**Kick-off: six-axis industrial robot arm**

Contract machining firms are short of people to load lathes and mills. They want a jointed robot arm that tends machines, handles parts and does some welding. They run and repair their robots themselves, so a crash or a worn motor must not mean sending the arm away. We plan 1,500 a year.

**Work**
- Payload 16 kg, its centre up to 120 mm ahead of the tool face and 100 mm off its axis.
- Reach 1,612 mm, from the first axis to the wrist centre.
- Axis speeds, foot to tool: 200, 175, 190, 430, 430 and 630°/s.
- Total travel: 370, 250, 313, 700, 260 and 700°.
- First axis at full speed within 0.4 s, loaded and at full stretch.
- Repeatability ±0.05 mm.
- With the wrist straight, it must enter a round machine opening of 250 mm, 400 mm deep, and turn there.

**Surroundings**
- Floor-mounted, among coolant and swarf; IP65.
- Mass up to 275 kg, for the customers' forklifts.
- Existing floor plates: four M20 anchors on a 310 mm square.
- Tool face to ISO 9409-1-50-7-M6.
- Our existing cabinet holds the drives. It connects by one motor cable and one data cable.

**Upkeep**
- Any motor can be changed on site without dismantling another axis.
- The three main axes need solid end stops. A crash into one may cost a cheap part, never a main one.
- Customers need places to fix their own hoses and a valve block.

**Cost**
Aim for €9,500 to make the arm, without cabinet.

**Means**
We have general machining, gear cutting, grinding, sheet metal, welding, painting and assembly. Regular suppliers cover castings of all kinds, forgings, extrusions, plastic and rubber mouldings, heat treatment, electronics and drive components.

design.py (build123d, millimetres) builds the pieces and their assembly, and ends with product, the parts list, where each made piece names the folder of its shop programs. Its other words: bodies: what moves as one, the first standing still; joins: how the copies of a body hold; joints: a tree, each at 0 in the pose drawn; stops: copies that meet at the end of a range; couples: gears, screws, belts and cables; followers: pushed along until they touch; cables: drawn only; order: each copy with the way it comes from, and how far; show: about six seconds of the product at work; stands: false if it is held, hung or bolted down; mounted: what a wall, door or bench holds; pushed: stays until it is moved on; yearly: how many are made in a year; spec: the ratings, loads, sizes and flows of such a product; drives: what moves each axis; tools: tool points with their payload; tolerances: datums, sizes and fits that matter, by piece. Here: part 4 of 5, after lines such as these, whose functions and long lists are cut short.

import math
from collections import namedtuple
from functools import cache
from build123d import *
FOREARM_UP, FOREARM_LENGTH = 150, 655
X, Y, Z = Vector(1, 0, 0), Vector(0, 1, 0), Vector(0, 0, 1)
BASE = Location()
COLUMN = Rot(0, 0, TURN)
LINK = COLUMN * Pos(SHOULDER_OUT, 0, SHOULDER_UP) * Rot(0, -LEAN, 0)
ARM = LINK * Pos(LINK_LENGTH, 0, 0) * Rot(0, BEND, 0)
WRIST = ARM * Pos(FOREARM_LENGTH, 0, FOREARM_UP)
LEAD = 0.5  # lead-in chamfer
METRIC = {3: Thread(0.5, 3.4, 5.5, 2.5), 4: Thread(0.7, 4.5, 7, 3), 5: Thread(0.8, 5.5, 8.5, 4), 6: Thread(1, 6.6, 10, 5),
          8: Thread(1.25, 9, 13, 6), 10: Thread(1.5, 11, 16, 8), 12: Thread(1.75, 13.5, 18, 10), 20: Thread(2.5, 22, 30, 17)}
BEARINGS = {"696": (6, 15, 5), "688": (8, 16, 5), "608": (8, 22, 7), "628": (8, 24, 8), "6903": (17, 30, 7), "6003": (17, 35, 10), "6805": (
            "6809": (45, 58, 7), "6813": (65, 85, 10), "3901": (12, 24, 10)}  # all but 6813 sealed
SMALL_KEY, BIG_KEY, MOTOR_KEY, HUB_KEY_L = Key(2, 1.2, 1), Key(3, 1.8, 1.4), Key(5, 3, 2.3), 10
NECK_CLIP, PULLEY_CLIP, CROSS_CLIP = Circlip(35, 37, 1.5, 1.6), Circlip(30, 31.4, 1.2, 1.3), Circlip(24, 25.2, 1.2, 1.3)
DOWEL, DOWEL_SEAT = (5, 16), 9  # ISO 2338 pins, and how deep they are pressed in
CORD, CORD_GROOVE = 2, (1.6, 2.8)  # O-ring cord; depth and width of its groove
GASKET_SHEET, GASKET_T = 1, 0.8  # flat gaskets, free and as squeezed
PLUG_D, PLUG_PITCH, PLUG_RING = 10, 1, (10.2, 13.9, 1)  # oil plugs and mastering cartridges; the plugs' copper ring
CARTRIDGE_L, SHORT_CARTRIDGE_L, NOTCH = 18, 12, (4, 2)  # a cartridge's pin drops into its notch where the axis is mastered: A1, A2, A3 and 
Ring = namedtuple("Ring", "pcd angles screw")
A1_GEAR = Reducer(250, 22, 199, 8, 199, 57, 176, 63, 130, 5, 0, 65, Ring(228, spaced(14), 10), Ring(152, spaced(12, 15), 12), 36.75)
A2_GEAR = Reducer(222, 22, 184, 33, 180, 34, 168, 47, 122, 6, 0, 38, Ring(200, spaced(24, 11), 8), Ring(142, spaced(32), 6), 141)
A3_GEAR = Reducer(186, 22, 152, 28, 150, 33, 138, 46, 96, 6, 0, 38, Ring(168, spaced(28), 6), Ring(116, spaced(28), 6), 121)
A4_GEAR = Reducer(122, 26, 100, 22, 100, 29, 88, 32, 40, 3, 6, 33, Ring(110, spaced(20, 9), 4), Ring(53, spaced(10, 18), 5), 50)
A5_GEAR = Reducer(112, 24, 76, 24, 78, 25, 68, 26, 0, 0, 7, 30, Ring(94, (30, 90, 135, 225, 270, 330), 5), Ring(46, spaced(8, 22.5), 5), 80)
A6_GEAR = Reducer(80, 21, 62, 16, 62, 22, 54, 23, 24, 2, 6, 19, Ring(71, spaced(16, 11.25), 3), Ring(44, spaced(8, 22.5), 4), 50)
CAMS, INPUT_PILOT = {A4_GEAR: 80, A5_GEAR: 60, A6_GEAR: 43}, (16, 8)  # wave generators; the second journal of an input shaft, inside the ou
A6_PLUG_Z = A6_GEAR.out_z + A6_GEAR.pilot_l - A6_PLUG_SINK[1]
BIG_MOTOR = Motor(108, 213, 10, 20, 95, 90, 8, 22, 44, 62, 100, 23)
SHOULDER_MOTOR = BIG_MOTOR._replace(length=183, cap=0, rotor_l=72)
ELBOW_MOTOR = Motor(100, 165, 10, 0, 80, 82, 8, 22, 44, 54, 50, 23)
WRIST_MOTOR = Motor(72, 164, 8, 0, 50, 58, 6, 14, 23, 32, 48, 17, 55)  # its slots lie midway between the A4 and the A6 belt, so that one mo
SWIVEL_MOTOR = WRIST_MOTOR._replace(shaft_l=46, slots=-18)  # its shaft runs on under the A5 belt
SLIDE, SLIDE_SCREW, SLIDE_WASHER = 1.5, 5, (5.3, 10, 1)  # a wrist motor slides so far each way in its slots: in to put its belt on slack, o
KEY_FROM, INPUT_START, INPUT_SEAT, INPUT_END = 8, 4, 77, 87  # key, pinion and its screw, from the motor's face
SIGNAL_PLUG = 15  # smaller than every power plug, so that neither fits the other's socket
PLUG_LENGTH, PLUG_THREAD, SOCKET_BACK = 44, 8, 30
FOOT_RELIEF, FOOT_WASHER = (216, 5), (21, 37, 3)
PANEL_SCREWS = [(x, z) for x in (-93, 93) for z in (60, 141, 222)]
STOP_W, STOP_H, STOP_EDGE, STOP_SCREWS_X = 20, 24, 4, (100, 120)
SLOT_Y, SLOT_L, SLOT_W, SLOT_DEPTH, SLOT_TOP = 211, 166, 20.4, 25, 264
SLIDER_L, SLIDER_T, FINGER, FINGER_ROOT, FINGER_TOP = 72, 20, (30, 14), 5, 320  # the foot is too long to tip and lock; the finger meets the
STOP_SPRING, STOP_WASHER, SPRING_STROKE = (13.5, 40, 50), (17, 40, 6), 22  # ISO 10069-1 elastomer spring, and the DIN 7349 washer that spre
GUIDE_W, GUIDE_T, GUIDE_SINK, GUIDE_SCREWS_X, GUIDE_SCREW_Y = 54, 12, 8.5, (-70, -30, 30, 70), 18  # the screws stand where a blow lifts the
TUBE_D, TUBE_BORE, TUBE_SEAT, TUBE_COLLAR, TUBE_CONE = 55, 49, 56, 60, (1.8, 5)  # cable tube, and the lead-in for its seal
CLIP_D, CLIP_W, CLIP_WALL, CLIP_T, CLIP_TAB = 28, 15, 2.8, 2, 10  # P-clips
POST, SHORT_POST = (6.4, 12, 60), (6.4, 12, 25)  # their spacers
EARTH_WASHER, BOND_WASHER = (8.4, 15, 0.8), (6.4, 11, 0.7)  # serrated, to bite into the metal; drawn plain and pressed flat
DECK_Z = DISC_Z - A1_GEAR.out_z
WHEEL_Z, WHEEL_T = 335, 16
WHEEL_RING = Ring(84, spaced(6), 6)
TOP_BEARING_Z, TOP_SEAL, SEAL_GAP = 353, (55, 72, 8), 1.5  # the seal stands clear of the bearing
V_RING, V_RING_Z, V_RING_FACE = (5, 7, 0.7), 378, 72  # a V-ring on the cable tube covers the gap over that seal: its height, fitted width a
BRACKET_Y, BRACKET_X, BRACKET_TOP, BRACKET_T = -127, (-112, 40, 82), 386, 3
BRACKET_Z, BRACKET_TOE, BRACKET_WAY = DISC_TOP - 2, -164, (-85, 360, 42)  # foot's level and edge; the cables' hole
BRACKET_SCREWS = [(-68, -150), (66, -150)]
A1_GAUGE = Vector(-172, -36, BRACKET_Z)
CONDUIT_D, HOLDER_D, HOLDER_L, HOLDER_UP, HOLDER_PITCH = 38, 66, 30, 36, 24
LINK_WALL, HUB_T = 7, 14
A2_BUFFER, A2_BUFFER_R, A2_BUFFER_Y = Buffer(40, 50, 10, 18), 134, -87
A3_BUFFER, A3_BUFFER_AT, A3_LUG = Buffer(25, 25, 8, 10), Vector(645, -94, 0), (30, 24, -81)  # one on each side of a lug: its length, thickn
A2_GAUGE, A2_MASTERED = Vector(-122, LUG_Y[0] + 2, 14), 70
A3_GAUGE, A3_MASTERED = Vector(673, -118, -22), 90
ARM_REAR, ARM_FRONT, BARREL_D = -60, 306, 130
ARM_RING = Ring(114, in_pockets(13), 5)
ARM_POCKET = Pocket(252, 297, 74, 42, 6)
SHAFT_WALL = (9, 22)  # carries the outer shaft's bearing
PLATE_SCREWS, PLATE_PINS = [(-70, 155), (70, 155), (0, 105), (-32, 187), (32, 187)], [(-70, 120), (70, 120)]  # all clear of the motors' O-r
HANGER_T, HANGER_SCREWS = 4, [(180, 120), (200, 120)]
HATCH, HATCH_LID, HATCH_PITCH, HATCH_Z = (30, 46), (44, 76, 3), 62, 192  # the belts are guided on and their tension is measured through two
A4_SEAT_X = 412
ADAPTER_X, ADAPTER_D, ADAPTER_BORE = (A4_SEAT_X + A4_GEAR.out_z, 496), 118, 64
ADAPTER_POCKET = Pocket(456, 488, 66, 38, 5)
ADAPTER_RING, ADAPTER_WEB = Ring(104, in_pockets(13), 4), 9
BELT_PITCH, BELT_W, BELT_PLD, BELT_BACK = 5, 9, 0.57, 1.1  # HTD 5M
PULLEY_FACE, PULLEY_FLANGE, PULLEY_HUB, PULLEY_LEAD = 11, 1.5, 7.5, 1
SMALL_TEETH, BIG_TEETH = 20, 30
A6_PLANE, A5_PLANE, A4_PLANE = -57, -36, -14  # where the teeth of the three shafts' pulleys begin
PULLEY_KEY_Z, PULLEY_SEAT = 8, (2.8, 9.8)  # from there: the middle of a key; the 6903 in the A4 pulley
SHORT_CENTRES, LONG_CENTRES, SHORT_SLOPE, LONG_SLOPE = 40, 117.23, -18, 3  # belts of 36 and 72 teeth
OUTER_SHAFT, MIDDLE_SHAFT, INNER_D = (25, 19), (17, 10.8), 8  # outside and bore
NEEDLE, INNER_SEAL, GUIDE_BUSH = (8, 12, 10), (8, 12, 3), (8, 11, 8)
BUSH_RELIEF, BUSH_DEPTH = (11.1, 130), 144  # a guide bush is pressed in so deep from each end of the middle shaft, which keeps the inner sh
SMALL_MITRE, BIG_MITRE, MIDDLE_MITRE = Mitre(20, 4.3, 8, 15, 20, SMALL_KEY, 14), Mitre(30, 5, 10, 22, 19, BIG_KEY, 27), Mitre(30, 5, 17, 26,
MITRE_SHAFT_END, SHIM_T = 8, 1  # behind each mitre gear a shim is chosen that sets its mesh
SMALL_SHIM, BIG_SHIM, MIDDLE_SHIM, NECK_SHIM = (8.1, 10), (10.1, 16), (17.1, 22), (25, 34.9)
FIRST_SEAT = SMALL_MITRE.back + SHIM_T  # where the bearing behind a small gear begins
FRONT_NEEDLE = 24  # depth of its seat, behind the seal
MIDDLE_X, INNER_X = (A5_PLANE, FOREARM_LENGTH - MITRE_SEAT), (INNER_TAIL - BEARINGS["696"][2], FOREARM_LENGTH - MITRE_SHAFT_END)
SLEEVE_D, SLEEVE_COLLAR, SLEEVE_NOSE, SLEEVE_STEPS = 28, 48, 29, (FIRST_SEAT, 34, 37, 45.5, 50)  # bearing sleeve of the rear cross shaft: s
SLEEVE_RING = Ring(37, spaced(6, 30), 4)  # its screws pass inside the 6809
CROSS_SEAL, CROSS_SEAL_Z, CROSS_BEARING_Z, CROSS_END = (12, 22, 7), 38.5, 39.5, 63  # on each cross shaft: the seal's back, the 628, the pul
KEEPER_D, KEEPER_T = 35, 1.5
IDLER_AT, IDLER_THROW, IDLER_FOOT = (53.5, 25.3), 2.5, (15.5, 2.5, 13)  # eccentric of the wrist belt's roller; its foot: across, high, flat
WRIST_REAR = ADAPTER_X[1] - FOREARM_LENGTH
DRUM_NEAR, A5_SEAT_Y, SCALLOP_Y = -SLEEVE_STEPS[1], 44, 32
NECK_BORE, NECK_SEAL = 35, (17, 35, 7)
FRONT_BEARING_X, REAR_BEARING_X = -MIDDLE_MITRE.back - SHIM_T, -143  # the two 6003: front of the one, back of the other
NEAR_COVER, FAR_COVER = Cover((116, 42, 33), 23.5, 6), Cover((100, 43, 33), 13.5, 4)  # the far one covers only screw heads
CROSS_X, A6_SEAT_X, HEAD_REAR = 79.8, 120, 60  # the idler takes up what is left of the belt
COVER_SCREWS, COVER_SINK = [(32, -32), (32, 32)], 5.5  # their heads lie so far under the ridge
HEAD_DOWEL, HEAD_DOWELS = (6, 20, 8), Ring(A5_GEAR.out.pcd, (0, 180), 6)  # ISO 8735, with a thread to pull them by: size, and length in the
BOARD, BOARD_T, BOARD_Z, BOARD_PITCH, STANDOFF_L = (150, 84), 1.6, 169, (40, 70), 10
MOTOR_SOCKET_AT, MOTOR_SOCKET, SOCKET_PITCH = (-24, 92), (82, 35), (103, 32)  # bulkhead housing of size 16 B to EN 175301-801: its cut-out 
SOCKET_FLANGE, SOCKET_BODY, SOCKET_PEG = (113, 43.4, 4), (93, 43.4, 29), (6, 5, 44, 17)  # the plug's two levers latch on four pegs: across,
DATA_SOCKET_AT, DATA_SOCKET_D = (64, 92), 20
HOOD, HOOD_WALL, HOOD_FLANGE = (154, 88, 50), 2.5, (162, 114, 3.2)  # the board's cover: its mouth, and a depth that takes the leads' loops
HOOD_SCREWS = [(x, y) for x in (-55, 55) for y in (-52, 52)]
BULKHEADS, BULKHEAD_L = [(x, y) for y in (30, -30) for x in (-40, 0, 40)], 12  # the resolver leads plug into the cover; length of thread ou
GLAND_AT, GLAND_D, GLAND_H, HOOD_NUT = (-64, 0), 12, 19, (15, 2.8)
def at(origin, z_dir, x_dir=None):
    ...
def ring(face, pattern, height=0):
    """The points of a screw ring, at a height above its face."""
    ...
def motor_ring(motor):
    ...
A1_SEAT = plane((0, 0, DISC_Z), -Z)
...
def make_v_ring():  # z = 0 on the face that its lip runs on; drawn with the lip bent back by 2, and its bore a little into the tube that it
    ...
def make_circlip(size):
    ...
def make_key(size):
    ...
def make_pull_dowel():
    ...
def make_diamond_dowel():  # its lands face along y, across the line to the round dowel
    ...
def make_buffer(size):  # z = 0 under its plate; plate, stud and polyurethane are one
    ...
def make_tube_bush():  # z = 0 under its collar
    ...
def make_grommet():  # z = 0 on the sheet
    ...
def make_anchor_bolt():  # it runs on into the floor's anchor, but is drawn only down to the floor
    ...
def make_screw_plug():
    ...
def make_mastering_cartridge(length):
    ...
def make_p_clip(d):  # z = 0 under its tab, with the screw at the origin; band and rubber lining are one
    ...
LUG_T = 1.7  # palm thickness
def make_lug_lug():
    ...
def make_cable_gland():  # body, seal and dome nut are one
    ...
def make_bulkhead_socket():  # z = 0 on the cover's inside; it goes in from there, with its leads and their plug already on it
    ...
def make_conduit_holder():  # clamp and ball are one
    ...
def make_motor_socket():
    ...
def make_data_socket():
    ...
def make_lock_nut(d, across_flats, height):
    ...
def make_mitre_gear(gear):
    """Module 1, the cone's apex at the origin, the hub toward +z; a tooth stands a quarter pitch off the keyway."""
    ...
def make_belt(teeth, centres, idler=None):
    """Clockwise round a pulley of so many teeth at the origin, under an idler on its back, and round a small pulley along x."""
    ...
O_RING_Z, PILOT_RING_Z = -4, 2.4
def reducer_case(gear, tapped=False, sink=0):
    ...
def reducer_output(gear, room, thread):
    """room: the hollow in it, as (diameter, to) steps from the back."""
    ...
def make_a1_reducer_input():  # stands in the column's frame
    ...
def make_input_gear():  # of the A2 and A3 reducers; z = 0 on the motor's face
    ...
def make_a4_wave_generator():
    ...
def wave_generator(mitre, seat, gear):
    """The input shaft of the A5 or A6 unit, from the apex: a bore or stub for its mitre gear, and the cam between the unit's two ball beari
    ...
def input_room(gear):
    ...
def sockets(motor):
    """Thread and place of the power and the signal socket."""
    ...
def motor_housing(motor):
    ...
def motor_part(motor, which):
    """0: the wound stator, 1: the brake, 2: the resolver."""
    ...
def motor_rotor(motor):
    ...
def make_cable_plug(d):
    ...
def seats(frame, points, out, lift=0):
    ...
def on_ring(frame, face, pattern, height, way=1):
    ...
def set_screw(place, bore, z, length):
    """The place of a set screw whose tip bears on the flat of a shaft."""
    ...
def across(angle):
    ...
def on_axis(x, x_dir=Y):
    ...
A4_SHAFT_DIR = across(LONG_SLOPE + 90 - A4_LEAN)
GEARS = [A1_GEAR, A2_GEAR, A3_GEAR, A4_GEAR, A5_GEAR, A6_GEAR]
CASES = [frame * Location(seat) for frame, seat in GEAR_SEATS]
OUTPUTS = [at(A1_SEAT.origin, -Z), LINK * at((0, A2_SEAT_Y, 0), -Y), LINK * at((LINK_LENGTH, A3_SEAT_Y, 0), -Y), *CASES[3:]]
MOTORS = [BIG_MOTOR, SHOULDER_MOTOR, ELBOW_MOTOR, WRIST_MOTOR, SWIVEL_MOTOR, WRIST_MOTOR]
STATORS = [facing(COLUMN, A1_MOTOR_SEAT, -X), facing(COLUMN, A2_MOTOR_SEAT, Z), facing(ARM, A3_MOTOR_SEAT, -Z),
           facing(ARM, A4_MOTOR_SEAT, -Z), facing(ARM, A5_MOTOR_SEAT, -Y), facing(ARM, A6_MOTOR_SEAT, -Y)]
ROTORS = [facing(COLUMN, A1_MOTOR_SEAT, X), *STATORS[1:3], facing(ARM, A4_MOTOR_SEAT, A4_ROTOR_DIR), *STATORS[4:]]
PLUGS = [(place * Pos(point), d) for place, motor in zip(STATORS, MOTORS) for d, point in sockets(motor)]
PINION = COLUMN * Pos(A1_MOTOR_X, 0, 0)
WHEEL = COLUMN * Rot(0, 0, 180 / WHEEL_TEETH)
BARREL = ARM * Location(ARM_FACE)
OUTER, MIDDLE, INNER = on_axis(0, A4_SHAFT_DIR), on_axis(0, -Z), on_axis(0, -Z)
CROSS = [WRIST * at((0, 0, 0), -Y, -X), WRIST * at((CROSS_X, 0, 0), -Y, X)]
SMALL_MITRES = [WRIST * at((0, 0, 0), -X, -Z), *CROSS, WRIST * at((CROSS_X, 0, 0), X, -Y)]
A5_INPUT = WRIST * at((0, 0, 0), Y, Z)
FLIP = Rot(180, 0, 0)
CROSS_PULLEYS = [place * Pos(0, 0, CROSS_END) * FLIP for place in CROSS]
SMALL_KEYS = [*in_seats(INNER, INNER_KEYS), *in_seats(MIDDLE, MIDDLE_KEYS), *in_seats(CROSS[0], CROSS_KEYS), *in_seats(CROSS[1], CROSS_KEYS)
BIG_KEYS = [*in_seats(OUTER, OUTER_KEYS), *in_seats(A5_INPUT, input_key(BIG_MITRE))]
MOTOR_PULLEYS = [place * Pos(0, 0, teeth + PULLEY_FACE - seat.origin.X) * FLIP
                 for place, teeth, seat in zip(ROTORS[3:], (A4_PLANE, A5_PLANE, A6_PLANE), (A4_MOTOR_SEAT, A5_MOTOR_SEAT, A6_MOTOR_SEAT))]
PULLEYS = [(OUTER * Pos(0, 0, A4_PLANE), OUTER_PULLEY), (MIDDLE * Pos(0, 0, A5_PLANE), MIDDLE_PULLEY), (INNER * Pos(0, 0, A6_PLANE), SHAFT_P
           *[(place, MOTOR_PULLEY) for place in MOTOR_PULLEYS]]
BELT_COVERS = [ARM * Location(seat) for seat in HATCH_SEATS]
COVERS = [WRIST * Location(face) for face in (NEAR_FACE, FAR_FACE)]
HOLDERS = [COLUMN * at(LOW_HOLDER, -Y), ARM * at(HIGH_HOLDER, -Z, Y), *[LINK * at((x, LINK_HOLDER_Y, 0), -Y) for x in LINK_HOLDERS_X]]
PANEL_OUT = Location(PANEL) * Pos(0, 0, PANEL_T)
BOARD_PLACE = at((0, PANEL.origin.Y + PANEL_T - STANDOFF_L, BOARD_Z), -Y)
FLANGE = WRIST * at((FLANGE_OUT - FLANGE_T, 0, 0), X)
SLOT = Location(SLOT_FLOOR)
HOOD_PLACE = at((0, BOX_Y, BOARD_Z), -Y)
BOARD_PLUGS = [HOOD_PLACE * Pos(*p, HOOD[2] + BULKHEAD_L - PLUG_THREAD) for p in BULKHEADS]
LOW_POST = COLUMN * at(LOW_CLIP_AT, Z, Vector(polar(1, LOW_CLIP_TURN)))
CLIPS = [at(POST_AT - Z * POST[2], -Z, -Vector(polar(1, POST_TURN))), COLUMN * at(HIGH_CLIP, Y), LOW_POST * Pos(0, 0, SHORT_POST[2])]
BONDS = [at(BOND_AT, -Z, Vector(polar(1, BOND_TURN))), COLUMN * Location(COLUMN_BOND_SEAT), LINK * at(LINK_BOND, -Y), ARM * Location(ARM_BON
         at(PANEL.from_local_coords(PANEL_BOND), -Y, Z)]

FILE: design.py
TERMINALS = [place * Pos(0, 0, BOND_WASHER[2]) for place in BONDS]
STOP_SEATS = [Location(SPRING_FLOOR) * at(way * SLOT_L / 2 + Z * STOP_SPRING[1] / 2, way) for way in (X, -X)]
A2_BUFFERS, A3_BUFFERS = [COLUMN * Location(seat) for seat in A2_BUFFER_SEATS], [LINK * Location(seat) for seat in A3_BUFFER_SEATS]
CARTRIDGES, SHORT_CARTRIDGES = [COLUMN * at(A1_GAUGE, Z), LINK * at(A2_GAUGE, -Y)], [LINK * at(A3_GAUGE, -Y), WRIST * at(A5_GAUGE, -Y)]
DOWEL_SEATS = on_ring(WRIST, FAR_FACE, HEAD_DOWELS, -HEAD_DOWEL[1])
CLOCKING_PINS = [ARM * at(ring(ARM_FACE, BARREL_PIN, -DOWEL_SEAT)[0], X), WRIST * at(WRIST_PIN_AT + X * (WRIST_REAR - DOWEL_SEAT), X)]
IDLER = WRIST * at(IDLER_SEAT + X * IDLER_THROW, -Y)
SQUEEZED = Pos(0, 0, (GASKET_T - GASKET_SHEET) / 2)
WRIST_MOTOR_SEATS = [p for place in STATORS[3:] for p in on_ring(place, Plane.XY, motor_ring(WRIST_MOTOR), -WRIST_MOTOR.flange, -1)]
# They close the oil rooms of A2, A1 and A3, the barrel's holes for inspection and for a key, the drain of A1, and the oil rooms of wrist body and head.
OIL_PLUGS = [*seats(COLUMN, COLUMN_PLUGS + A1_PLUGS, Y), *seats(ARM, ARM_PLUGS, Y), *seats(BARREL, BARREL_PORTS, -Y), at(DRAIN_AT, -Z), *[WRIST * Location(seat) for seat in DRUM_PLUGS + HEAD_PLUGS],
             OUTPUTS[5] * Pos(0, 0, A6_PLUG_Z)]
OIL_ROOMS = [(1, 2), (3, 9), (5, 6), (10, 11), (12, 13)]  # their plugs to fill and to drain
A6_SINK = 3.2

# name: standard, thread, length, finish, places
PAINTED, BLACK, BRIGHT = "#f47b16 paint", "blackened steel", "zinc steel"
SCREWS = {
    "Earth screw": ("ISO7380", 8, 12, BRIGHT, seats(BASE, [EARTH_AT], -Y, EARTH_WASHER[2])),
    "Earth lead screw": ("ISO4762", 6, 10, BRIGHT, [place * Pos(0, 0, LUG_T) for place in TERMINALS[:4]]),
    "Plate earth screw": ("ISO4762", 6, 8, BRIGHT, [TERMINALS[4] * Pos(0, 0, LUG_T)]),
    "Post screw, thread lock": ("ISO4762", 6, 70, BRIGHT, [CLIPS[0] * Pos(0, 0, CLIP_T)]),
    "Clip screw, thread lock": ("ISO4762", 6, 12, BRIGHT, [CLIPS[1] * Pos(0, 0, CLIP_T)]),
    "Short post screw, thread lock": ("ISO4762", 6, 40, BRIGHT, [CLIPS[2] * Pos(0, 0, CLIP_T)]),
    "Guide screw, thread lock": ("ISO4762", 8, 20, BLACK, seats(BASE, GUIDE_SCREWS, Z, GUIDE_T - GUIDE_SINK)),
    "Plate screw, thread lock": ("ISO4762", 6, 12, BRIGHT, [PANEL_OUT * Pos(*p) for p in PANEL_SCREWS]),
    "Socket screw, thread lock": ("ISO4762", 4, 10, BRIGHT, [PANEL_OUT * Pos(*p, GASKET_T + SOCKET_FLANGE[2]) for p in SOCKET_SCREWS]),
    "Board cover screw, thread lock": ("ISO4762", 4, 8, BRIGHT, [HOOD_PLACE * Pos(*p, HOOD_FLANGE[2]) for p in HOOD_SCREWS]),
    "Board screw, thread lock": ("ISO7380", 3, 8, BRIGHT, [BOARD_PLACE * Pos(*p, BOARD_T) for p in BOARD_HOLES]),
    "A1 carrier screw": ("ISO4762", 12, 40, BLACK, seats(BASE, DECK_SCREWS, -Z)),
    "A1 case screw": ("ISO4762", 10, 40, BLACK, on_ring(COLUMN, A1_SEAT, A1_GEAR.case, A1_GEAR.flange)),
    "Centre gear screw, thread lock": ("ISO4762", 6, 20, BLACK, seats(WHEEL, WHEEL_SCREWS, Z, -6.5)),
    "Pinion screw, thread lock": ("ISO4762", 8, 50, BLACK, [place * Pos(0, 0, INPUT_SEAT) for place in ROTORS[:3]]),
    "Main motor screw, thread lock": ("ISO4762", 8, 25, BRIGHT, [p for place, m in zip(STATORS[:3], MOTORS) for p in on_ring(place, Plane.XY, motor_ring(m), -m.flange, -1)]),
    "Stop bar screw, thread lock": ("ISO4762", 8, 25, BLACK, seats(COLUMN, STOP_SCREWS, Y)),
    "Bracket screw, thread lock": ("ISO4762", 8, 16, BRIGHT, seats(COLUMN, [(x, y, BRACKET_Z) for x, y in BRACKET_SCREWS], Z, BRACKET_T)),
    "Hanger screw, thread lock": ("ISO4762", 8, 16, BRIGHT, [ARM * Location(ARM_SIDE) * Pos(*p, HANGER_T) for p in HANGER_SCREWS]),
    "Holder screw": ("ISO4762", 6, 12, BRIGHT, [place * Pos(0, way * HOLDER_PITCH / 2, -t) * FLIP for place, t in zip(HOLDERS, (BRACKET_T, HANGER_T)) for way in (-1, 1)]),
    "Link holder screw, thread lock": ("ISO7380", 6, 16, BLACK, seats(LINK, LINK_HOLDER_SCREWS, Y)),
    "A2 case screw": ("ISO4762", 8, 40, PAINTED, on_ring(COLUMN, A2_SEAT, A2_GEAR.case, A2_GEAR.flange)),
    "A2 link screw": ("ISO4762", 6, 25, PAINTED, on_ring(LINK, A2_HUB, A2_GEAR.out, -HUB_T, -1)),
    "A3 case screw": ("ISO4762", 6, 35, PAINTED, on_ring(ARM, A3_SEAT, A3_GEAR.case, A3_GEAR.flange)),
    "A3 link screw": ("ISO4762", 6, 25, PAINTED, on_ring(LINK, A3_HUB, A3_GEAR.out, -HUB_T, -1)),
    "Barrel screw": ("ISO4762", 5, 20, BLACK, on_ring(ARM, ARM_FACE, ARM_RING, ARM_POCKET.end - ARM_FRONT, -1)),
    "Motor plate screw": ("ISO4762", 5, 16, BLACK, seats(ARM, [(PLATE_BACK + 5.5, y, z) for y, z in PLATE_SCREWS], -X)),
    "Belt cover screw": ("ISO7380", 5, 10, BLACK, [place * Pos(*p, GASKET_T + HATCH_LID[2]) for place in BELT_COVERS for p in HATCH_SCREWS]),
    "Wrist motor screw, thread lock": ("ISO4762", SLIDE_SCREW, 16, BRIGHT, [place * Pos(0, 0, SLIDE_WASHER[2]) for place in WRIST_MOTOR_SEATS]),
    "A4 case screw": ("ISO4762", 4, 35, BLACK, on_ring(ARM, A4_SEAT, A4_GEAR.case, A4_GEAR.flange)),
    "Adapter screw": ("ISO4762", 5, 20, BLACK, on_ring(ARM, A4_SEAT, A4_GEAR.out, A4_GEAR.out_z + ADAPTER_WEB)),
    "Wrist screw": ("ISO4762", 4, 16, BLACK, on_ring(WRIST, WRIST_FACE, ADAPTER_RING, ADAPTER_X[1] - ADAPTER_POCKET.end)),
    "A5 case screw": ("ISO4762", 5, 20, BLACK, seats(WRIST, SCALLOPS, -Y)),
    "Head screw": ("ISO4762", 5, 20, BLACK, on_ring(WRIST, FAR_FACE, A5_GEAR.out, 0)),
    "A6 case screw": ("ISO4762", 3, 25, BLACK, on_ring(WRIST, A6_SEAT, A6_GEAR.case, A6_GEAR.flange - A6_SINK)),
    "Flange screw": ("ISO4762", 4, 12, BLACK, seats(FLANGE, FLANGE_SCREWS, Z, -FLANGE_SINK)),
    "Sleeve screw, thread lock": ("ISO4762", SLEEVE_RING.screw, 20, BLACK, seats(CROSS[0], SLEEVE_SCREWS, Z)),
    "Cover screw": ("ISO10642", 6, 30, BRIGHT, [COVERS[0] * Pos(*p, GASKET_T + NEAR_COVER.high - COVER_SINK) for p in COVER_SCREWS]),
    "Far cover screw": ("ISO10642", 6, 20, BRIGHT, [COVERS[1] * Pos(*p, GASKET_T + FAR_COVER.high - COVER_SINK) for p in COVER_SCREWS]),
    "Idler screw, thread lock": ("ISO7380", 4, 20, BLACK, [IDLER * Pos(-IDLER_THROW, 0, IDLER_L)]),
    "Keeper screw, thread lock": ("ISO7380", 3, 8, BLACK, [place * Pos(0, 0, CROSS_END + KEEPER_T) for place in CROSS]),
    "Pulley set screw, thread lock": ("ISO4026", SET_SCREW, SET_SCREW_L, BLACK, [set_screw(place, p.bore, pulley_screw_z(p), SET_SCREW_L) for place, p in PULLEYS]
                         + [set_screw(OUTER, OUTER_SHAFT[0], A4_INPUT_SCREW_X, SET_SCREW_L)]),
}


def screws(name):
    standard, d, length, _, places = SCREWS[name]
    return [place * make_screw(standard, d, length) for place in places]


def gear_seal(k):
    return CASES[k] * Pos(0, 0, O_RING_Z) * make_o_ring(round(GEARS[k].body_d - 2 * CORD_GROOVE[0], 1))


def motor_seal(k):
    return STATORS[k] * Pos(0, 0, CORD / 2 - CORD_GROOVE[0]) * make_o_ring(MOTORS[k].pilot + 6)


OUTPUT_THREADS = (22, 14, 14, 13, 9, 9)
SEAT_688 = SMALL_MITRES[0] * Pos(0, 0, FIRST_SEAT)
SEAT_608, SEAT_628 = ([place * Pos(0, 0, z) for place in CROSS] for z in (FIRST_SEAT, CROSS_BEARING_Z))
SEAT_6003 = [on_axis(FOREARM_LENGTH + x) for x in (FRONT_BEARING_X - BEARINGS["6003"][2], REAR_BEARING_X)]
SEAT_6805, SEAT_6903, SEAT_6809 = on_axis(SHAFT_WALL[0]), on_axis(A4_PLANE + PULLEY_SEAT[0]), CROSS[0] * Pos(0, 0, SLEEVE_STEPS[2])
SEAT_696 = on_axis(INNER_X[0])
BUSHES_X = (MIDDLE_X[0] + BUSH_DEPTH - GUIDE_BUSH[2] - 1, MIDDLE_X[1] - BUSH_DEPTH + 1)

if __name__ == "__main__":
    mitre, cross_pulley, cross_shaft = make_mitre_gear(SMALL_MITRE), make_cross_pulley(), make_cross_shaft()
    terminal, belt_cover, belt_gasket = make_lug_lug(), make_belt_cover(), make_belt_cover_gasket()
    tube_bush, bulkhead = make_tube_bush(), make_bulkhead_socket()
    holder, plug, keeper, motor_pulley = make_conduit_holder(), make_screw_plug(), make_belt_keeper(), make_motor_pulley()
    assembly = Compound(children=[
        BASE * make_base(),  # Base-1
        *[place * make_ring(*FOOT_WASHER) for place in seats(BASE, FOOT_BOLTS, Z)],  # Foot washer
        *[place * make_anchor_bolt() for place in seats(BASE, FOOT_BOLTS, Z, FOOT_WASHER[2])],  # Foot bolt
        BASE * make_cable_tube(),  # Cable tube-1
        *[place * tube_bush for place in (at(Z * TUBE_Z[0], -Z), at(Z * TUBE_Z[3], Z))],  # Tube bush

        Pos(0, 0, V_RING_Z) * make_v_ring(),  # V-ring-1
        SLOT * Location(SIDE.offset(-SLIDER_T / 2)) * make_trailing_stop(),  # Trailing stop-1
        SLOT * Pos(0, 0, SLOT_DEPTH) * make_stop_guide(),  # Stop guide-1
        *[place * make_ring(*STOP_WASHER) for place in STOP_SEATS],  # Stop washer
        *[place * Pos(0, 0, STOP_WASHER[2]) * make_ring(*STOP_SPRING) for place in STOP_SEATS],  # Stop pad
        Location(PANEL) * Pos(0, 0, -GASKET_T) * SQUEEZED * make_plate_gasket(),  # Plate gasket-1
        Location(PANEL) * make_connector_plate(),  # Connector plate-1
        PANEL_OUT * Pos(*MOTOR_SOCKET_AT) * SQUEEZED * make_socket_gasket(),  # Socket gasket-1
        PANEL_OUT * Pos(*MOTOR_SOCKET_AT, GASKET_T) * make_motor_socket(),  # Motor socket-1
        PANEL_OUT * Pos(*DATA_SOCKET_AT) * make_data_socket(),  # Data socket-1
        Location(PANEL) * Pos(*DATA_SOCKET_AT, -4) * make_lock_nut(DATA_SOCKET_D, 24, 4),  # Socket nut-1
        *[BOARD_PLACE * Pos(*p, -STANDOFF_L) * make_ring(3, STANDOFF_D, STANDOFF_L) for p in BOARD_HOLES],  # Standoff
        BOARD_PLACE * make_resolver_board(),  # Resolver board-1
        HOOD_PLACE * Pos(0, 0, -GASKET_T) * SQUEEZED * make_board_gasket(),  # Board gasket-1
        HOOD_PLACE * make_board_cover(),  # Board cover-1
        HOOD_PLACE * Pos(*GLAND_AT, HOOD[2]) * make_cable_gland(),  # Cable gland-1
        HOOD_PLACE * Pos(*GLAND_AT, HOOD[2] - HOOD_WALL) * FLIP * make_lock_nut(GLAND_D, *HOOD_NUT),  # Gland nut-1
        *[HOOD_PLACE * Pos(*p, HOOD[2] - HOOD_WALL) * bulkhead for p in BULKHEADS],  # Resolver socket
        *[HOOD_PLACE * Pos(*p, HOOD[2]) * make_lock_nut(GLAND_D, *HOOD_NUT) for p in BULKHEADS],  # Resolver socket nut
        *[place * make_cable_plug(GLAND_D) for place in BOARD_PLUGS],  # M12 plug
        at(POST_AT, -Z) * make_ring(*POST),  # Clip spacer-1
        LOW_POST * make_ring(*SHORT_POST),  # Short clip spacer-1
        *[place * make_p_clip(CLIP_D) for place in CLIPS],  # Harness clip
        *[place * terminal for place in TERMINALS],  # Earth terminal
        *[place * make_ring(*BOND_WASHER) for place in BONDS],  # Earth lead washer
        at(EARTH_AT, -Y) * make_ring(*EARTH_WASHER),  # Earth washer-1
        COLUMN * make_column(),  # Column-1
        CASES[0] * reducer_case(A1_GEAR),  # A1 reducer case-1
        OUTPUTS[0] * reducer_output(A1_GEAR, [(A1_GEAR.bore + 0.08, 18.1), (TUBE_D + 2, 70)], OUTPUT_THREADS[0]),  # A1 reducer carrier-1
        WHEEL * make_a1_reducer_input(),  # A1 reducer input-1
        gear_seal(0),  # A1 O-ring-1
        Pos(0, 0, DECK_Z - PILOT_RING_Z) * make_o_ring(A1_GEAR.pilot_d - 2 * CORD_GROOVE[0]),  # Carrier O-ring-1
        WHEEL * make_centre_gear(),  # Centre gear-1
        COLUMN * Pos(0, 0, TOP_BEARING_Z) * inner_ring("6813"),  # Centre bearing inner ring-1
        COLUMN * Pos(0, 0, TOP_BEARING_Z) * outer_ring("6813"),  # Centre bearing outer ring-1
        COLUMN * Pos(0, 0, TOP_BEARING_Z + BEARINGS["6813"][2] + SEAL_GAP + TOP_SEAL[2]) * FLIP * make_shaft_seal(*TOP_SEAL),  # Tube seal-1
        PINION * make_a1_pinion(),  # A1 pinion-1
        COLUMN * Location(SIDE.offset(-STOP_W / 2)) * make_stop_bar(),  # Stop bar-1
        COLUMN * make_conduit_bracket(),  # Conduit bracket-1
        COLUMN * at((BRACKET_WAY[0], BRACKET_Y, BRACKET_WAY[1]), Y) * make_grommet(),  # Grommet-1
        *[place * holder for place in HOLDERS],  # Conduit holder
        STATORS[0] * motor_housing(BIG_MOTOR),  # Main motor housing-1
        STATORS[0] * motor_part(BIG_MOTOR, 0),  # Main motor stator-1
        STATORS[0] * motor_part(BIG_MOTOR, 1),  # Main motor brake-1
        STATORS[0] * motor_part(BIG_MOTOR, 2),  # Main motor resolver-1
        ROTORS[0] * motor_rotor(BIG_MOTOR),  # Main motor rotor-1
        STATORS[1] * motor_housing(SHOULDER_MOTOR),  # Shoulder motor housing-1
        STATORS[1] * motor_part(SHOULDER_MOTOR, 0),  # Shoulder motor stator-1
        STATORS[1] * motor_part(SHOULDER_MOTOR, 1),  # Shoulder motor brake-1
        STATORS[1] * motor_part(SHOULDER_MOTOR, 2),  # Shoulder motor resolver-1
        ROTORS[1] * motor_rotor(SHOULDER_MOTOR),  # Shoulder motor rotor-1
        *[motor_seal(k) for k in (0, 1)],  # Main motor O-ring
        CASES[1] * reducer_case(A2_GEAR),  # A2 reducer case-1
        OUTPUTS[1] * reducer_output(A2_GEAR, [(A2_GEAR.bore + 0.08, 20)], OUTPUT_THREADS[1]),  # A2 reducer carrier-1
        ROTORS[1] * make_input_gear(),  # A2 reducer input gear-1
        gear_seal(1),  # A2 O-ring-1
        LINK * make_link_arm(),  # Link arm-1
        *[place * make_buffer(A2_BUFFER) for place in A2_BUFFERS],  # A2 buffer
        *[place * make_buffer(A3_BUFFER) for place in A3_BUFFERS],  # A3 buffer
        *[place * make_mastering_cartridge(CARTRIDGE_L) for place in CARTRIDGES],  # Mastering cartridge
        *[place * make_mastering_cartridge(SHORT_CARTRIDGE_L) for place in SHORT_CARTRIDGES],  # Short mastering cartridge
        ARM * make_arm_housing(),  # Arm housing-1
        CASES[2] * reducer_case(A3_GEAR),  # A3 reducer case-1
        OUTPUTS[2] * reducer_output(A3_GEAR, [(A3_GEAR.bore + 0.08, 41)], OUTPUT_THREADS[2]),  # A3 reducer carrier-1
        ROTORS[2] * make_input_gear(),  # A3 reducer input gear-1
        gear_seal(2),  # A3 O-ring-1
        STATORS[2] * motor_housing(ELBOW_MOTOR),  # Elbow motor housing-1
        STATORS[2] * motor_part(ELBOW_MOTOR, 0),  # Elbow motor stator-1
        STATORS[2] * motor_part(ELBOW_MOTOR, 1),  # Elbow motor brake-1
        STATORS[2] * motor_part(ELBOW_MOTOR, 2),  # Elbow motor resolver-1
        ROTORS[2] * motor_rotor(ELBOW_MOTOR),  # Elbow motor rotor-1
        motor_seal(2),  # Elbow motor O-ring-1
        ARM * make_conduit_hanger(),  # Conduit hanger-1
        ARM * make_motor_plate(),  # Motor plate-1
        *[place * make_ring(0, *DOWEL) for place in seats(ARM, [(ARM_REAR + DOWEL_SEAT, y, z) for y, z in PLATE_PINS], -X)],  # Plate pin
        *[place * make_ring(0, *DOWEL) for place in CLOCKING_PINS],  # Clocking pin
        *[place * SQUEEZED * belt_gasket for place in BELT_COVERS],  # Belt cover gasket
        *[place * Pos(0, 0, GASKET_T) * belt_cover for place in BELT_COVERS],  # Belt cover
        *[place * motor_housing(WRIST_MOTOR) for place in STATORS[3::2]],  # Wrist motor housing
        *[place * motor_part(WRIST_MOTOR, 0) for place in STATORS[3::2]],  # Wrist motor stator
        *[place * motor_part(WRIST_MOTOR, 1) for place in STATORS[3::2]],  # Wrist motor brake
        *[place * motor_part(WRIST_MOTOR, 2) for place in STATORS[3::2]],  # Wrist motor resolver
        *[place * motor_rotor(WRIST_MOTOR) for place in ROTORS[3::2]],  # Wrist motor rotor
        STATORS[4] * motor_housing(SWIVEL_MOTOR),  # Swivel motor housing-1
        STATORS[4] * motor_part(SWIVEL_MOTOR, 0),  # Swivel motor stator-1
        STATORS[4] * motor_part(SWIVEL_MOTOR, 1),  # Swivel motor brake-1
        STATORS[4] * motor_part(SWIVEL_MOTOR, 2),  # Swivel motor resolver-1
        ROTORS[4] * motor_rotor(SWIVEL_MOTOR),  # Swivel motor rotor-1
        *[motor_seal(k) for k in (3, 4, 5)],  # Wrist motor O-ring
        *[place * make_ring(*SLIDE_WASHER) for place in WRIST_MOTOR_SEATS],  # Wrist motor washer
        *[place * make_cable_plug(d) for place, d in PLUGS if d == BIG_MOTOR.plug],  # M23 plug
        *[place * make_cable_plug(d) for place, d in PLUGS if d == WRIST_MOTOR.plug],  # M17 plug
        *[place * make_cable_plug(d) for place, d in PLUGS if d == SIGNAL_PLUG],  # M15 plug
        *[place * motor_pulley for place in MOTOR_PULLEYS],  # Motor pulley
        PULLEYS[0][0] * make_outer_pulley(),  # Outer pulley-1
        PULLEYS[1][0] * make_middle_pulley(),  # Middle pulley-1
        PULLEYS[2][0] * make_shaft_pulley(),  # Shaft pulley-1
        *[place * cross_pulley for place in CROSS_PULLEYS],  # Cross pulley
        *[place * make_key(SMALL_KEY) for place in SMALL_KEYS],  # Small key
        *[place * make_key(BIG_KEY) for place in BIG_KEYS],  # Big key
        on_axis(A4_PLANE + PULLEY_FACE / 2, across(LONG_SLOPE)) * make_belt(BIG_TEETH, LONG_CENTRES),  # A4 belt-1
        on_axis(A5_PLANE + PULLEY_FACE / 2, across(SHORT_SLOPE)) * make_belt(SMALL_TEETH, SHORT_CENTRES),  # Short belt-1
        on_axis(A6_PLANE + PULLEY_FACE / 2, across(180 - SHORT_SLOPE)) * make_belt(SMALL_TEETH, SHORT_CENTRES),  # Short belt-2
        WRIST * at((0, PULLEY_FACE / 2 - CROSS_END, 0), -Y) * make_belt(SMALL_TEETH, CROSS_X, (IDLER_AT[0] + IDLER_THROW, IDLER_AT[1])),  # Wrist belt-1
        IDLER * make_idler_eccentric(),  # Idler eccentric-1
        IDLER * Pos(0, 0, IDLER_FOOT[1]) * inner_ring("3901"),  # Idler bearing inner ring-1
        IDLER * Pos(0, 0, IDLER_FOOT[1]) * outer_ring("3901"),  # Idler bearing outer ring-1
        OUTER * make_outer_shaft(),  # Outer shaft-1
        MIDDLE * make_middle_shaft(),  # Middle shaft-1
        INNER * make_inner_shaft(),  # Inner shaft-1
        SEAT_6805 * inner_ring("6805"),  # Bearing 6805 inner ring-1
        SEAT_6805 * outer_ring("6805"),  # Bearing 6805 outer ring-1
        SEAT_6903 * inner_ring("6903"),  # Bearing 6903 inner ring-1
        SEAT_6903 * outer_ring("6903"),  # Bearing 6903 outer ring-1
        SEAT_6903 * Pos(0, 0, -PULLEY_CLIP.thick) * make_circlip(PULLEY_CLIP),  # Pulley circlip-1
        SEAT_696 * inner_ring("696"),  # Bearing 696 inner ring-1
        SEAT_696 * outer_ring("696"),  # Bearing 696 outer ring-1
        on_axis(MIDDLE_X[1] - FRONT_NEEDLE) * make_ring(NEEDLE[0] + 0.03, *NEEDLE[1:]),  # Needle bearing-1
        *[on_axis(x) * make_ring(GUIDE_BUSH[0] + 0.03, GUIDE_BUSH[1] + 0.03, GUIDE_BUSH[2]) for x in BUSHES_X],  # Guide bush
        on_axis(MIDDLE_X[1] - LEAD - INNER_SEAL[2]) * make_shaft_seal(*INNER_SEAL),  # Inner seal-1
        SEAT_688 * inner_ring("688"),  # Bearing 688 inner ring-1
        SEAT_688 * outer_ring("688"),  # Bearing 688 outer ring-1
        BARREL * make_gear_barrel(),  # Gear barrel-1
        *[place * make_ring(*PLUG_RING) for place in OIL_PLUGS],  # Sealing ring
        *[place * Pos(0, 0, PLUG_RING[2]) * plug for place in OIL_PLUGS],  # Oil plug
        CASES[3] * reducer_case(A4_GEAR),  # A4 reducer case-1
        OUTPUTS[3] * reducer_output(A4_GEAR, [(CAMS[A4_GEAR] + 1, 14), (A4_GEAR.bore + 0.08, 28.1), (OUTER_SHAFT[1], 36)], OUTPUT_THREADS[3]),  # A4 reducer output-1
        on_axis(A4_SEAT_X, A4_SHAFT_DIR) * make_a4_wave_generator(),  # A4 wave generator-1
        gear_seal(3),  # A4 O-ring-1
        ARM * Pos(0, 0, FOREARM_UP) * make_wrist_adapter(),  # Wrist adapter-1
        WRIST * make_wrist_body(),  # Wrist body-1
        *[place * inner_ring("6003") for place in SEAT_6003],  # Bearing 6003 inner ring
        *[place * outer_ring("6003") for place in SEAT_6003],  # Bearing 6003 outer ring
        SEAT_6003[1] * Pos(0, 0, BEARINGS["6003"][2]) * make_bearing_spacer(),  # Bearing spacer-1
        SEAT_6003[1] * Pos(0, 0, -SHIM_T) * make_ring(*NECK_SHIM, SHIM_T),  # Neck shim-1
        SEAT_6003[1] * Pos(0, 0, -SHIM_T - NECK_CLIP.thick) * make_circlip(NECK_CLIP),  # Circlip-1
        SEAT_6003[1] * Pos(0, 0, -4 - NECK_SEAL[2]) * make_shaft_seal(*NECK_SEAL),  # Neck seal-1
        SMALL_MITRES[0] * make_mitre_gear(MIDDLE_MITRE),  # Middle mitre gear-1
        SMALL_MITRES[0] * Pos(0, 0, MIDDLE_MITRE.back) * make_ring(*MIDDLE_SHIM, SHIM_T),  # Middle gear shim-1
        A5_INPUT * make_mitre_gear(BIG_MITRE),  # Big mitre gear-1
        A5_INPUT * Pos(0, 0, BIG_MITRE.back) * make_ring(*BIG_SHIM, SHIM_T),  # Big gear shim-1
        *[place * mitre for place in SMALL_MITRES],  # Small mitre gear
        *[place * Pos(0, 0, SMALL_MITRE.back) * make_ring(*SMALL_SHIM, SHIM_T) for place in SMALL_MITRES],  # Small gear shim
        CASES[4] * reducer_case(A5_GEAR, tapped=True),  # A5 reducer case-1
        OUTPUTS[4] * reducer_output(A5_GEAR, input_room(A5_GEAR), OUTPUT_THREADS[4]),  # A5 reducer output-1
        A5_INPUT * wave_generator(BIG_MITRE, A5_SEAT_Y, A5_GEAR),  # A5 wave generator-1
        gear_seal(4),  # A5 O-ring-1
        WRIST * make_swivel_head(),  # Swivel head-1
        DOWEL_SEATS[0] * make_pull_dowel(),  # Head dowel-1
        DOWEL_SEATS[1] * make_diamond_dowel(),  # Diamond dowel-1
        CROSS[0] * make_bearing_sleeve(),  # Bearing sleeve-1
        SEAT_6809 * floating_ring("6809", False),  # Bearing 6809 inner ring-1
        SEAT_6809 * floating_ring("6809", True),  # Bearing 6809 outer ring-1
        *[place * cross_shaft for place in CROSS],  # Cross shaft
        *[place * inner_ring("608") for place in SEAT_608],  # Bearing 608 inner ring
        *[place * outer_ring("608") for place in SEAT_608],  # Bearing 608 outer ring
        *[place * Pos(0, 0, CROSS_SEAL_Z) * FLIP * make_shaft_seal(*CROSS_SEAL) for place in CROSS],  # Cross seal
        *[place * inner_ring("628") for place in SEAT_628],  # Bearing 628 inner ring
        *[place * outer_ring("628") for place in SEAT_628],  # Bearing 628 outer ring
        *[place * Pos(0, 0, CROSS_CLIP_Z) * make_circlip(CROSS_CLIP) for place in CROSS],  # Cross circlip
        *[place * Pos(0, 0, CROSS_END) * keeper for place in CROSS],  # Belt keeper
        COVERS[0] * SQUEEZED * make_cover_gasket(),  # Cover gasket-1
        COVERS[0] * Pos(0, 0, GASKET_T) * make_side_cover(),  # Side cover-1
        COVERS[1] * SQUEEZED * make_far_cover_gasket(),  # Far cover gasket-1
        COVERS[1] * Pos(0, 0, GASKET_T) * make_far_cover(),  # Far cover-1
        CASES[5] * reducer_case(A6_GEAR, sink=A6_SINK),  # A6 reducer case-1
        OUTPUTS[5] * reducer_output(A6_GEAR, input_room(A6_GEAR), OUTPUT_THREADS[5]),  # A6 reducer output-1
        SMALL_MITRES[3] * wave_generator(SMALL_MITRE, A6_SEAT_X - CROSS_X, A6_GEAR),  # A6 wave generator-1
        gear_seal(5),  # A6 O-ring-1
        FLANGE * make_tool_flange(),  # Tool flange-1
        *screws("Earth screw"),  # Earth screw
        *screws("Earth lead screw"),  # Earth lead screw
        *screws("Plate earth screw"),  # Plate earth screw
        *screws("Post screw, thread lock"),  # Post screw, thread lock
        *screws("Clip screw, thread lock"),  # Clip screw, thread lock
        *screws("Board cover screw, thread lock"),  # Board cover screw, thread lock
        *screws("Short post screw, thread lock"),  # Short post screw, thread lock
        *screws("Belt cover screw"),  # Belt cover screw
        *screws("Idler screw, thread lock"),  # Idler screw, thread lock
        *screws("Guide screw, thread lock"),  # Guide screw, thread lock
        *screws("Plate screw, thread lock"),  # Plate screw, thread lock
        *screws("Socket screw, thread lock"),  # Socket screw, thread lock
        *screws("Board screw, thread lock"),  # Board screw, thread lock
        *screws("A1 carrier screw"),  # A1 carrier screw
        *screws("A1 case screw"),  # A1 case screw
        *screws("Centre gear screw, thread lock"),  # Centre gear screw, thread lock
        *screws("Pinion screw, thread lock"),  # Pinion screw, thread lock
        *screws("Main motor screw, thread lock"),  # Main motor screw, thread lock
        *screws("Stop bar screw, thread lock"),  # Stop bar screw, thread lock
        *screws("Bracket screw, thread lock"),  # Bracket screw, thread lock
        *screws("Hanger screw, thread lock"),  # Hanger screw, thread lock
        *screws("Holder screw"),  # Holder screw
        *screws("Link holder screw, thread lock"),  # Link holder screw, thread lock
        *screws("A2 case screw"),  # A2 case screw
        *screws("A2 link screw"),  # A2 link screw
        *screws("A3 case screw"),  # A3 case screw
        *screws("A3 link screw"),  # A3 link screw
        *screws("Barrel screw"),  # Barrel screw
        *screws("Motor plate screw"),  # Motor plate screw
        *screws("Wrist motor screw, thread lock"),  # Wrist motor screw, thread lock
        *screws("A4 case screw"),  # A4 case screw
        *screws("Adapter screw"),  # Adapter screw
        *screws("Wrist screw"),  # Wrist screw
        *screws("A5 case screw"),  # A5 case screw
        *screws("Head screw"),  # Head screw
        *screws("A6 case screw"),  # A6 case screw
        *screws("Flange screw"),  # Flange screw
        *screws("Sleeve screw, thread lock"),  # Sleeve screw, thread lock
        *screws("Cover screw"),  # Cover screw
        *screws("Far cover screw"),  # Far cover screw
        *screws("Keeper screw, thread lock"),  # Keeper screw, thread lock
        *screws("Pulley set screw, thread lock"),  # Pulley set screw, thread lock
    ])


# ================================================================ product
def point(frame, *p):
    return [round(v, 3) for v in (frame * Pos(*p)).position]


def way(frame, direction):
    return [round(v, 6) for v in (frame * Pos(direction)).position - frame.position]


def copies(name, *numbers):
    """Copies by their numbers; without numbers, all of a screw or the only one."""
    return [f"{name}-{k}" for k in numbers or range(1, len(SCREWS[name][4]) + 1 if name in SCREWS else 2)]


def each(*names):
    return [copy for name in names for copy in ([name] if name.rpartition("-")[2].isdigit() else copies(name))]


def tapped(pattern, top, depth):
    return [{"male": False, "d": pattern.screw, "pitch": METRIC[pattern.screw].pitch, "from": list(p), "to": list(p - Z * depth)} for p in ring(Plane.XY, pattern, top)]


def thread(d, pitch, start, end, male=False):
    return [{"male": male, "d": d, "pitch": pitch, "from": list(start), "to": list(end)}]


def made(name, material, finish):
    return {name: {"folder": name.lower().replace(" ", "_"), "material": material, "finish": finish}}


def bought(name, what, material, finish, grams, threads=None, **more):
    return {name: {"bought": what, "material": material, "finish": finish, "grams": grams, **({"threads": threads} if threads else {}), **more}}


def motor_pieces(name, what, motor, grams):
    noses = [t for d, p in sockets(motor) for t in thread(d, 1, p, p + Z * PLUG_THREAD, True)]
    centre = tapped(Ring(0, (0,), 8), motor.shaft_l, 20) if motor.shaft_d == BIG_MOTOR.shaft_d else None
    parts = (("housing", "aluminium", "#26282b paint", noses), ("stator", "copper", "copper", None), ("brake", "steel", "grey steel", None),
             ("resolver", "steel", "zinc steel", None), ("rotor", "steel", "bright steel", centre))
    return {key: entry for (part, material, finish, threads), g in zip(parts, grams) for key, entry in bought(f"{name} {part}", what, material, finish, g, threads).items()}


def reducer_pieces(k, what, names, finish, grams, case_threads=None, input_threads=None, output_threads=()):
    gear = GEARS[k]
    return {**bought(f"A{k + 1} reducer case", what, "alloy steel", finish, grams[0], case_threads),
            **bought(f"A{k + 1} {names[0]}", what, "alloy steel", finish if k in (1, 2) else "bright steel", grams[1], [*tapped(gear.out, gear.out_z, OUTPUT_THREADS[k]), *output_threads]),
            **bought(f"A{k + 1} {names[1]}", what, "alloy steel", "bright steel", grams[2], input_threads),
            f"A{k + 1} O-ring": {"bought": f"ORING {gear.body_d - 2 * CORD_GROOVE[0]:g}x{CORD}", "material": "rubber NBR"}}


def motor_copies(name, k):
    return [f"{name} {part}-{k}" for part in ("housing", "stator", "brake", "resolver")]


def earth_point(k):
    return [f"{name}-{k}" for name in ("Earth lead washer", "Earth terminal", "Earth lead screw")]


def plugs(*numbers):
    return copies("Sealing ring", *numbers) + copies("Oil plug", *numbers)


ORANGE, IRON, ALLOY, STEEL = PAINTED, "ductile iron", "aluminium A356", "alloy steel 42CrMo4"  # the foundry ages the A356 to T6, and the 42CrMo4 comes tempered
STRAIN_WAVE = ("reducer output", "wave generator")
PIECES = {
    **made("Base", IRON, "#1b1f23 paint"), **made("Column", IRON, ORANGE), **made("Link arm", IRON, ORANGE),
    **made("Arm housing", ALLOY, ORANGE), **made("Gear barrel", ALLOY, ORANGE), **made("Wrist body", ALLOY, ORANGE), **made("Swivel head", ALLOY, ORANGE),
    **made("Wrist adapter", "aluminium 6061-T6", ORANGE), **made("Motor plate", "aluminium 6061-T6", ORANGE), **made("Side cover", "aluminium A380", ORANGE),
    **made("Far cover", "aluminium A380", ORANGE), **made("Tool flange", STEEL, BLACK), **made("Cable tube", "structural steel S355", "chrome"),
    **made("A1 pinion", "case-hardening steel 16MnCr5", "grey steel"), **made("Centre gear", "case-hardening steel 16MnCr5", "grey steel"),
    **made("Stop bar", STEEL, "#1b1b1d paint"), **made("Trailing stop", STEEL, BLACK), **made("Stop guide", "wear steel 450 HB", BLACK),
    **made("Board cover", "aluminium A380", "aluminium"), **made("Idler eccentric", "steel C45", "bright steel"),
    **made("Connector plate", "mild steel S235", "#1b1f23 paint"), **made("Conduit bracket", "mild steel S235", "#34383d paint"),
    **made("Conduit hanger", "mild steel S235", BRIGHT), **made("Belt keeper", "steel DC01", BRIGHT), **made("Resolver board", "FR4", "green plastic"),
    **{key: entry for name in ("Plate gasket", "Socket gasket", "Board gasket", "Cover gasket", "Far cover gasket", "Belt cover gasket") for key, entry in made(name, "rubber NBR", "black rubber").items()},
    **{key: entry for name in ("Shaft pulley", "Middle pulley", "Outer pulley", "Motor pulley", "Cross pulley")
       for key, entry in made(name, "aluminium 7075-T6", "aluminium").items()},
    **made("Outer shaft", STEEL, "bright steel"), **made("Middle shaft", STEEL, "bright steel"), **made("Inner shaft", "hardened shaft steel", "bright steel"),
    **made("Cross shaft", STEEL, "bright steel"), **made("Bearing sleeve", "steel C45", "bright steel"), **made("Bearing spacer", "aluminium 6061-T6", "aluminium"),
    **made("Belt cover", "aluminium 5052-H32", ORANGE),

    **motor_pieces("Main motor", "AC servomotor 3.6 kW, 11.5 N m, 30 N m peak, 4500 rpm, 600 V link, with 24 V brake 16 N m, resolver and PTC thermal protector", BIG_MOTOR, (2700, 4100, 2400, 700, 3000)),
    **motor_pieces("Shoulder motor", "short AC servomotor 2.8 kW, 8.5 N m, 25 N m peak, 4500 rpm, 600 V link, with 24 V brake 13 N m, resolver and PTC thermal protector", SHOULDER_MOTOR, (2300, 3000, 2200, 600, 2300)),
    **motor_pieces("Elbow motor", "AC servomotor 1.5 kW, 4.3 N m, 13 N m peak, 4500 rpm, 600 V link, with 24 V brake 6 N m, resolver and PTC thermal protector", ELBOW_MOTOR, (1800, 2000, 1400, 500, 1400)),
    **{key: entry for name, motor, rotor in (("Wrist motor", WRIST_MOTOR, 500), ("Swivel motor", SWIVEL_MOTOR, 530))
       for key, entry in motor_pieces(name, f"AC servomotor 0.6 kW, 1.1 N m, 4 N m peak, 6000 rpm, 600 V link, keyed shaft {motor.shaft_d} x {motor.shaft_l}, flange with four slots for belt take-up, "
                                            "with 24 V brake 1.9 N m, resolver and PTC thermal protector", motor, (950, 950, 550, 200, rotor)).items()},
    **reducer_pieces(0, "hollow cycloidal reducer with angular-contact main bearings, 36.75 to 1, 1176 N m, 2940 N m peak, tilting moment 4900 N m",
                     ("reducer carrier", "reducer input"), "grey steel", (7000, 11500, 900), input_threads=tapped(WHEEL_RING, WHEEL_Z, 13)),
    **reducer_pieces(1, "cycloidal reducer with angular-contact main bearings, 141 to 1, 1225 N m, 3060 N m peak, tilting moment 3430 N m",
                     ("reducer carrier", "reducer input gear"), ORANGE, (4000, 10500, 450)),
    **reducer_pieces(2, "cycloidal reducer with angular-contact main bearings, 121 to 1, 600 N m, 1500 N m peak, tilting moment 2000 N m",
                     ("reducer carrier", "reducer input gear"), ORANGE, (2700, 6200, 450)),
    **reducer_pieces(3, "strain wave reducer, hollow unit size 32, 50 to 1, 76 N m, 216 N m peak, with crossed roller bearing and its input on two ball bearings", STRAIN_WAVE, ORANGE, (1250, 1000, 520),
                     input_threads=thread(SET_SCREW, 0.7, (-18.5, 0, A4_INPUT_SCREW_X - A4_SEAT_X), (-OUTER_SHAFT[0] / 2, 0, A4_INPUT_SCREW_X - A4_SEAT_X))),
    **reducer_pieces(4, "strain wave reducer, unit size 25, 80 to 1, 63 N m, 137 N m peak, with crossed roller bearing, a hollow output and a bored, keyed input on two sealed ball bearings", STRAIN_WAVE, ORANGE, (1150, 600, 300),
                     tapped(A5_GEAR.case, A5_GEAR.flange, A5_GEAR.flange)),
    **reducer_pieces(5, "strain wave reducer, high-torque unit size 17, 50 to 1, 21 N m, 44 N m peak, with crossed roller bearing, a hollow output and a keyed input shaft on two ball bearings", STRAIN_WAVE, ORANGE, (420, 300, 130),
                     output_threads=thread(PLUG_D, PLUG_PITCH, (0, 0, A6_PLUG_Z), (0, 0, INPUT_PILOT[1] + 0.1))),
    **{f"{name} O-ring": {"bought": f"ORING {bore:g}x{CORD}", "material": "rubber NBR"} for name, bore in (
        ("Main motor", BIG_MOTOR.pilot + 6), ("Elbow motor", ELBOW_MOTOR.pilot + 6), ("Wrist motor", WRIST_MOTOR.pilot + 6), ("Carrier", A1_GEAR.pilot_d - 2 * CORD_GROOVE[0]))},
    **{f"Bearing {size} {part} ring": {"bought": f"BEARING {size}"} for size in ("696", "688", "608", "6003", "6805") for part in ("inner", "outer")},
    **{key: entry for size, play, weights in (("628", "", (5, 12)), ("6809", "", (15, 25)), ("6903", ", play C4 for its tight outer ring", (6, 12)))
       for part, grams in zip(("inner", "outer"), weights)
       for key, entry in bought(f"Bearing {size} {part} ring", "sealed ball bearing {}, {} x {} x {}".format(size, *BEARINGS[size]) + play, "bearing steel", "bright steel", grams).items()},
    **bought("Centre bearing inner ring", "ball bearing 6813, 65 x 85 x 10", "bearing steel", "bright steel", 50),
    **bought("Centre bearing outer ring", "ball bearing 6813, 65 x 85 x 10", "bearing steel", "bright steel", 80),
    **bought("Idler bearing inner ring", "sealed double-row ball bearing 3901, 12 x 24 x 10", "bearing steel", "bright steel", 6),
    **bought("Idler bearing outer ring", "sealed double-row ball bearing 3901, 12 x 24 x 10", "bearing steel", "bright steel", 11),
    **bought("Needle bearing", "drawn cup needle bearing HK0810, 8 x 12 x 10, greased", "bearing steel", "bright steel", 3),
    **bought("Guide bush", "oil-soaked sintered bronze bush ISO 2795, 8 x 11 x 8", "sintered bronze", "bronze", 2.5),
    **{key: entry for name, (bore, outside), grams in (("Small gear shim", SMALL_SHIM, 0.2), ("Big gear shim", BIG_SHIM, 1), ("Middle gear shim", MIDDLE_SHIM, 1.2), ("Neck shim", NECK_SHIM, 3.6))
       for key, entry in bought(name, f"ground shim ring {bore:.0f} x {outside:.0f} x {SHIM_T}, chosen from 0.7 to 1.3 in steps of 0.05", "spring steel", "bright steel", grams).items()},
    **{key: entry for name, size, grams in (("Small key", SMALL_KEY, 0.3), ("Big key", BIG_KEY, 0.7))
       for key, entry in bought(name, f"parallel key DIN 6885 A {size.width} x {size.width} x {HUB_KEY_L}", "steel C45", "bright steel", grams).items()},
    **bought("Tube seal", "rotary shaft seal 55 x 72 x 8, FKM", "rubber FKM", "black rubber", 25),
    **bought("V-ring", "V-ring VA-55, axial shaft seal for shafts of 53 to 58, NBR", "rubber NBR", "black rubber", 6, flexible=True),
    **bought("Neck seal", "rotary shaft seal 17 x 35 x 7, FKM", "rubber FKM", "black rubber", 9),
    **bought("Cross seal", "rotary shaft seal 12 x 22 x 7, FKM", "rubber FKM", "black rubber", 4),
    **bought("Inner seal", "sealing ring G 8 x 12 x 3, FKM", "rubber FKM", "black rubber", 0.5),
    **{key: entry for name, size, grams in (("Circlip", NECK_CLIP, 3.5), ("Pulley circlip", PULLEY_CLIP, 2), ("Cross circlip", CROSS_CLIP, 1.4))
       for key, entry in bought(name, f"bore circlip DIN 472 {size.bore} x {size.thick}", "spring steel", BLACK, grams, flexible=True).items()},
    **{key: entry for name, gear, grams in (("Small mitre gear", SMALL_MITRE, 16), ("Middle mitre gear", MIDDLE_MITRE, 76))
       for key, entry in bought(name, f"mitre gear, module 1, {gear.teeth} teeth, finish-bored {gear.bore} P7 with keyway, case-hardened and lapped", "case-hardening steel 16MnCr5", "grey steel", grams).items()},
    **bought("Big mitre gear", f"mitre gear, module 1, {BIG_MITRE.teeth} teeth, on a ground shank {BIG_MITRE.bore} p6 with key seat, case-hardened and lapped", "case-hardening steel 16MnCr5", "grey steel", 36),
    **bought("Stop pad", "elastomer spring ISO 10069-1, 40 x 50, polyurethane 90 Shore A", "TPU", "black rubber", 68),
    **bought("Stop washer", "heavy washer DIN 7349, 17 x 40 x 6", "steel", BRIGHT, 48),
    **{key: entry for name, size, grams in (("A2 buffer", A2_BUFFER, 110), ("A3 buffer", A3_BUFFER, 25))
       for key, entry in bought(name, f"polyurethane stop buffer {size.d} x {size.length}, 90 Shore A, on a steel plate with stud M{size.stud} x {size.stud_l}", "TPU", "black rubber", grams,
                                thread(size.stud, METRIC[size.stud].pitch, (0, 0, 0), (0, 0, -size.stud_l), True)).items()},
    **{key: entry for name, length in (("A4 belt", 360), ("Short belt", 180), ("Wrist belt", 260))
       for key, entry in bought(name, f"timing belt HTD 5M, 5 mm pitch, {BELT_W} wide, {length} long", "rubber", "black rubber", length // 28, flexible=True).items()},
    **{key: entry for d, what, grams in ((BIG_MOTOR.plug, "power, 630 V, 30 A", 90), (WRIST_MOTOR.plug, "power, 630 V, 14 A", 45), (SIGNAL_PLUG, "signal, 12 pins, screened", 32), (GLAND_D, "signal, 8 pins, screened", 25))
       for key, entry in bought(f"M{d} plug", f"keyed circular cable plug M{d}, {what}, IP67", "zinc", "nickel", grams, thread(d, 1, (0, 0, 0), (0, 0, PLUG_THREAD))).items()},
    **bought("Resolver socket", "screened panel connector M12 x 1, 8 pins, IP67, mounted from behind, with leads", "brass", "nickel", 18, thread(GLAND_D, 1, (0, 0, 0), (0, 0, HOOD_WALL + BULKHEAD_L), True)),
    **bought("Resolver socket nut", "lock nut M12 x 1", "brass", "nickel", 1.5, thread(GLAND_D, 1, (0, 0, 0), (0, 0, HOOD_NUT[1]))),
    **bought("Motor socket", "heavy rectangular panel connector, size 16 B, with four pegs for the plug's two locking levers; 30 poles (6 of 40 A, 12 of 16 A, 12 of 10 A) and a leading earth contact, "
                             "690 V, IP65, its back potted round the leads", "aluminium", "grey steel", 400),
    **bought("Data socket", "circular panel connector M23, 17 pins, M20 rear thread, IP67", "brass", "nickel", 55, thread(DATA_SOCKET_D, 1.5, (0, 0, 0), (0, 0, -12), True)),
    **bought("Socket nut", "lock nut M20 x 1.5", "brass", "nickel", 7, thread(DATA_SOCKET_D, 1.5, (0, 0, 0), (0, 0, 4))),
    **bought("Conduit holder", "ball-joint holder for corrugated conduit of 38 mm, 20 degrees each way, two M6 inserts", "PA6", "black plastic", 85, tapped(Ring(HOLDER_PITCH, (90, 270), 6), 11, 11)),
    **bought("Oil plug", "screw plug DIN908 M10x1, steel, hexagon socket 5", "mild steel S235", BLACK, 7, thread(PLUG_D, PLUG_PITCH, (0, 0, 0), (0, 0, -8), True)),
    **{key: entry for name, length, grams in (("Mastering cartridge", CARTRIDGE_L, 14), ("Short mastering cartridge", SHORT_CARTRIDGE_L, 11))
       for key, entry in bought(name, f"gauge cartridge M10x1 with cap, thread {length} long", "stainless steel 303", "stainless steel", grams, thread(PLUG_D, PLUG_PITCH, (0, 0, 0), (0, 0, -length), True)).items()},
    **bought("Sealing ring", "flat sealing ring DIN 7603 10 x 14 x 1, copper, for M10", "copper, annealed", "copper", 0.64),
    **bought("Cable gland", "brass cable gland M12 x 1.5, cable 3 to 6.5 mm, IP68", "brass", "nickel", 15, thread(GLAND_D, 1.5, (0, 0, 0), (0, 0, -6), True)),
    **bought("Gland nut", "lock nut M12 x 1.5", "brass", "nickel", 1.5, thread(GLAND_D, 1.5, (0, 0, 0), (0, 0, HOOD_NUT[1]))),
    **bought("Harness clip", f"P-clip DIN 3016, {CLIP_D} mm, band {CLIP_W} wide, rubber-lined steel, M6", "steel", "black rubber", 20),
    **bought("Clip spacer", "spacer sleeve for M6, 12 x 60", "aluminium", "aluminium", 13),
    **bought("Short clip spacer", "spacer sleeve for M6, 12 x 25", "aluminium", "aluminium", 5.5),
    **bought("Tube bush", f"push-in end bush with a rounded mouth, for conduit of bore {TUBE_BORE}", "PA6", "black plastic", 8),
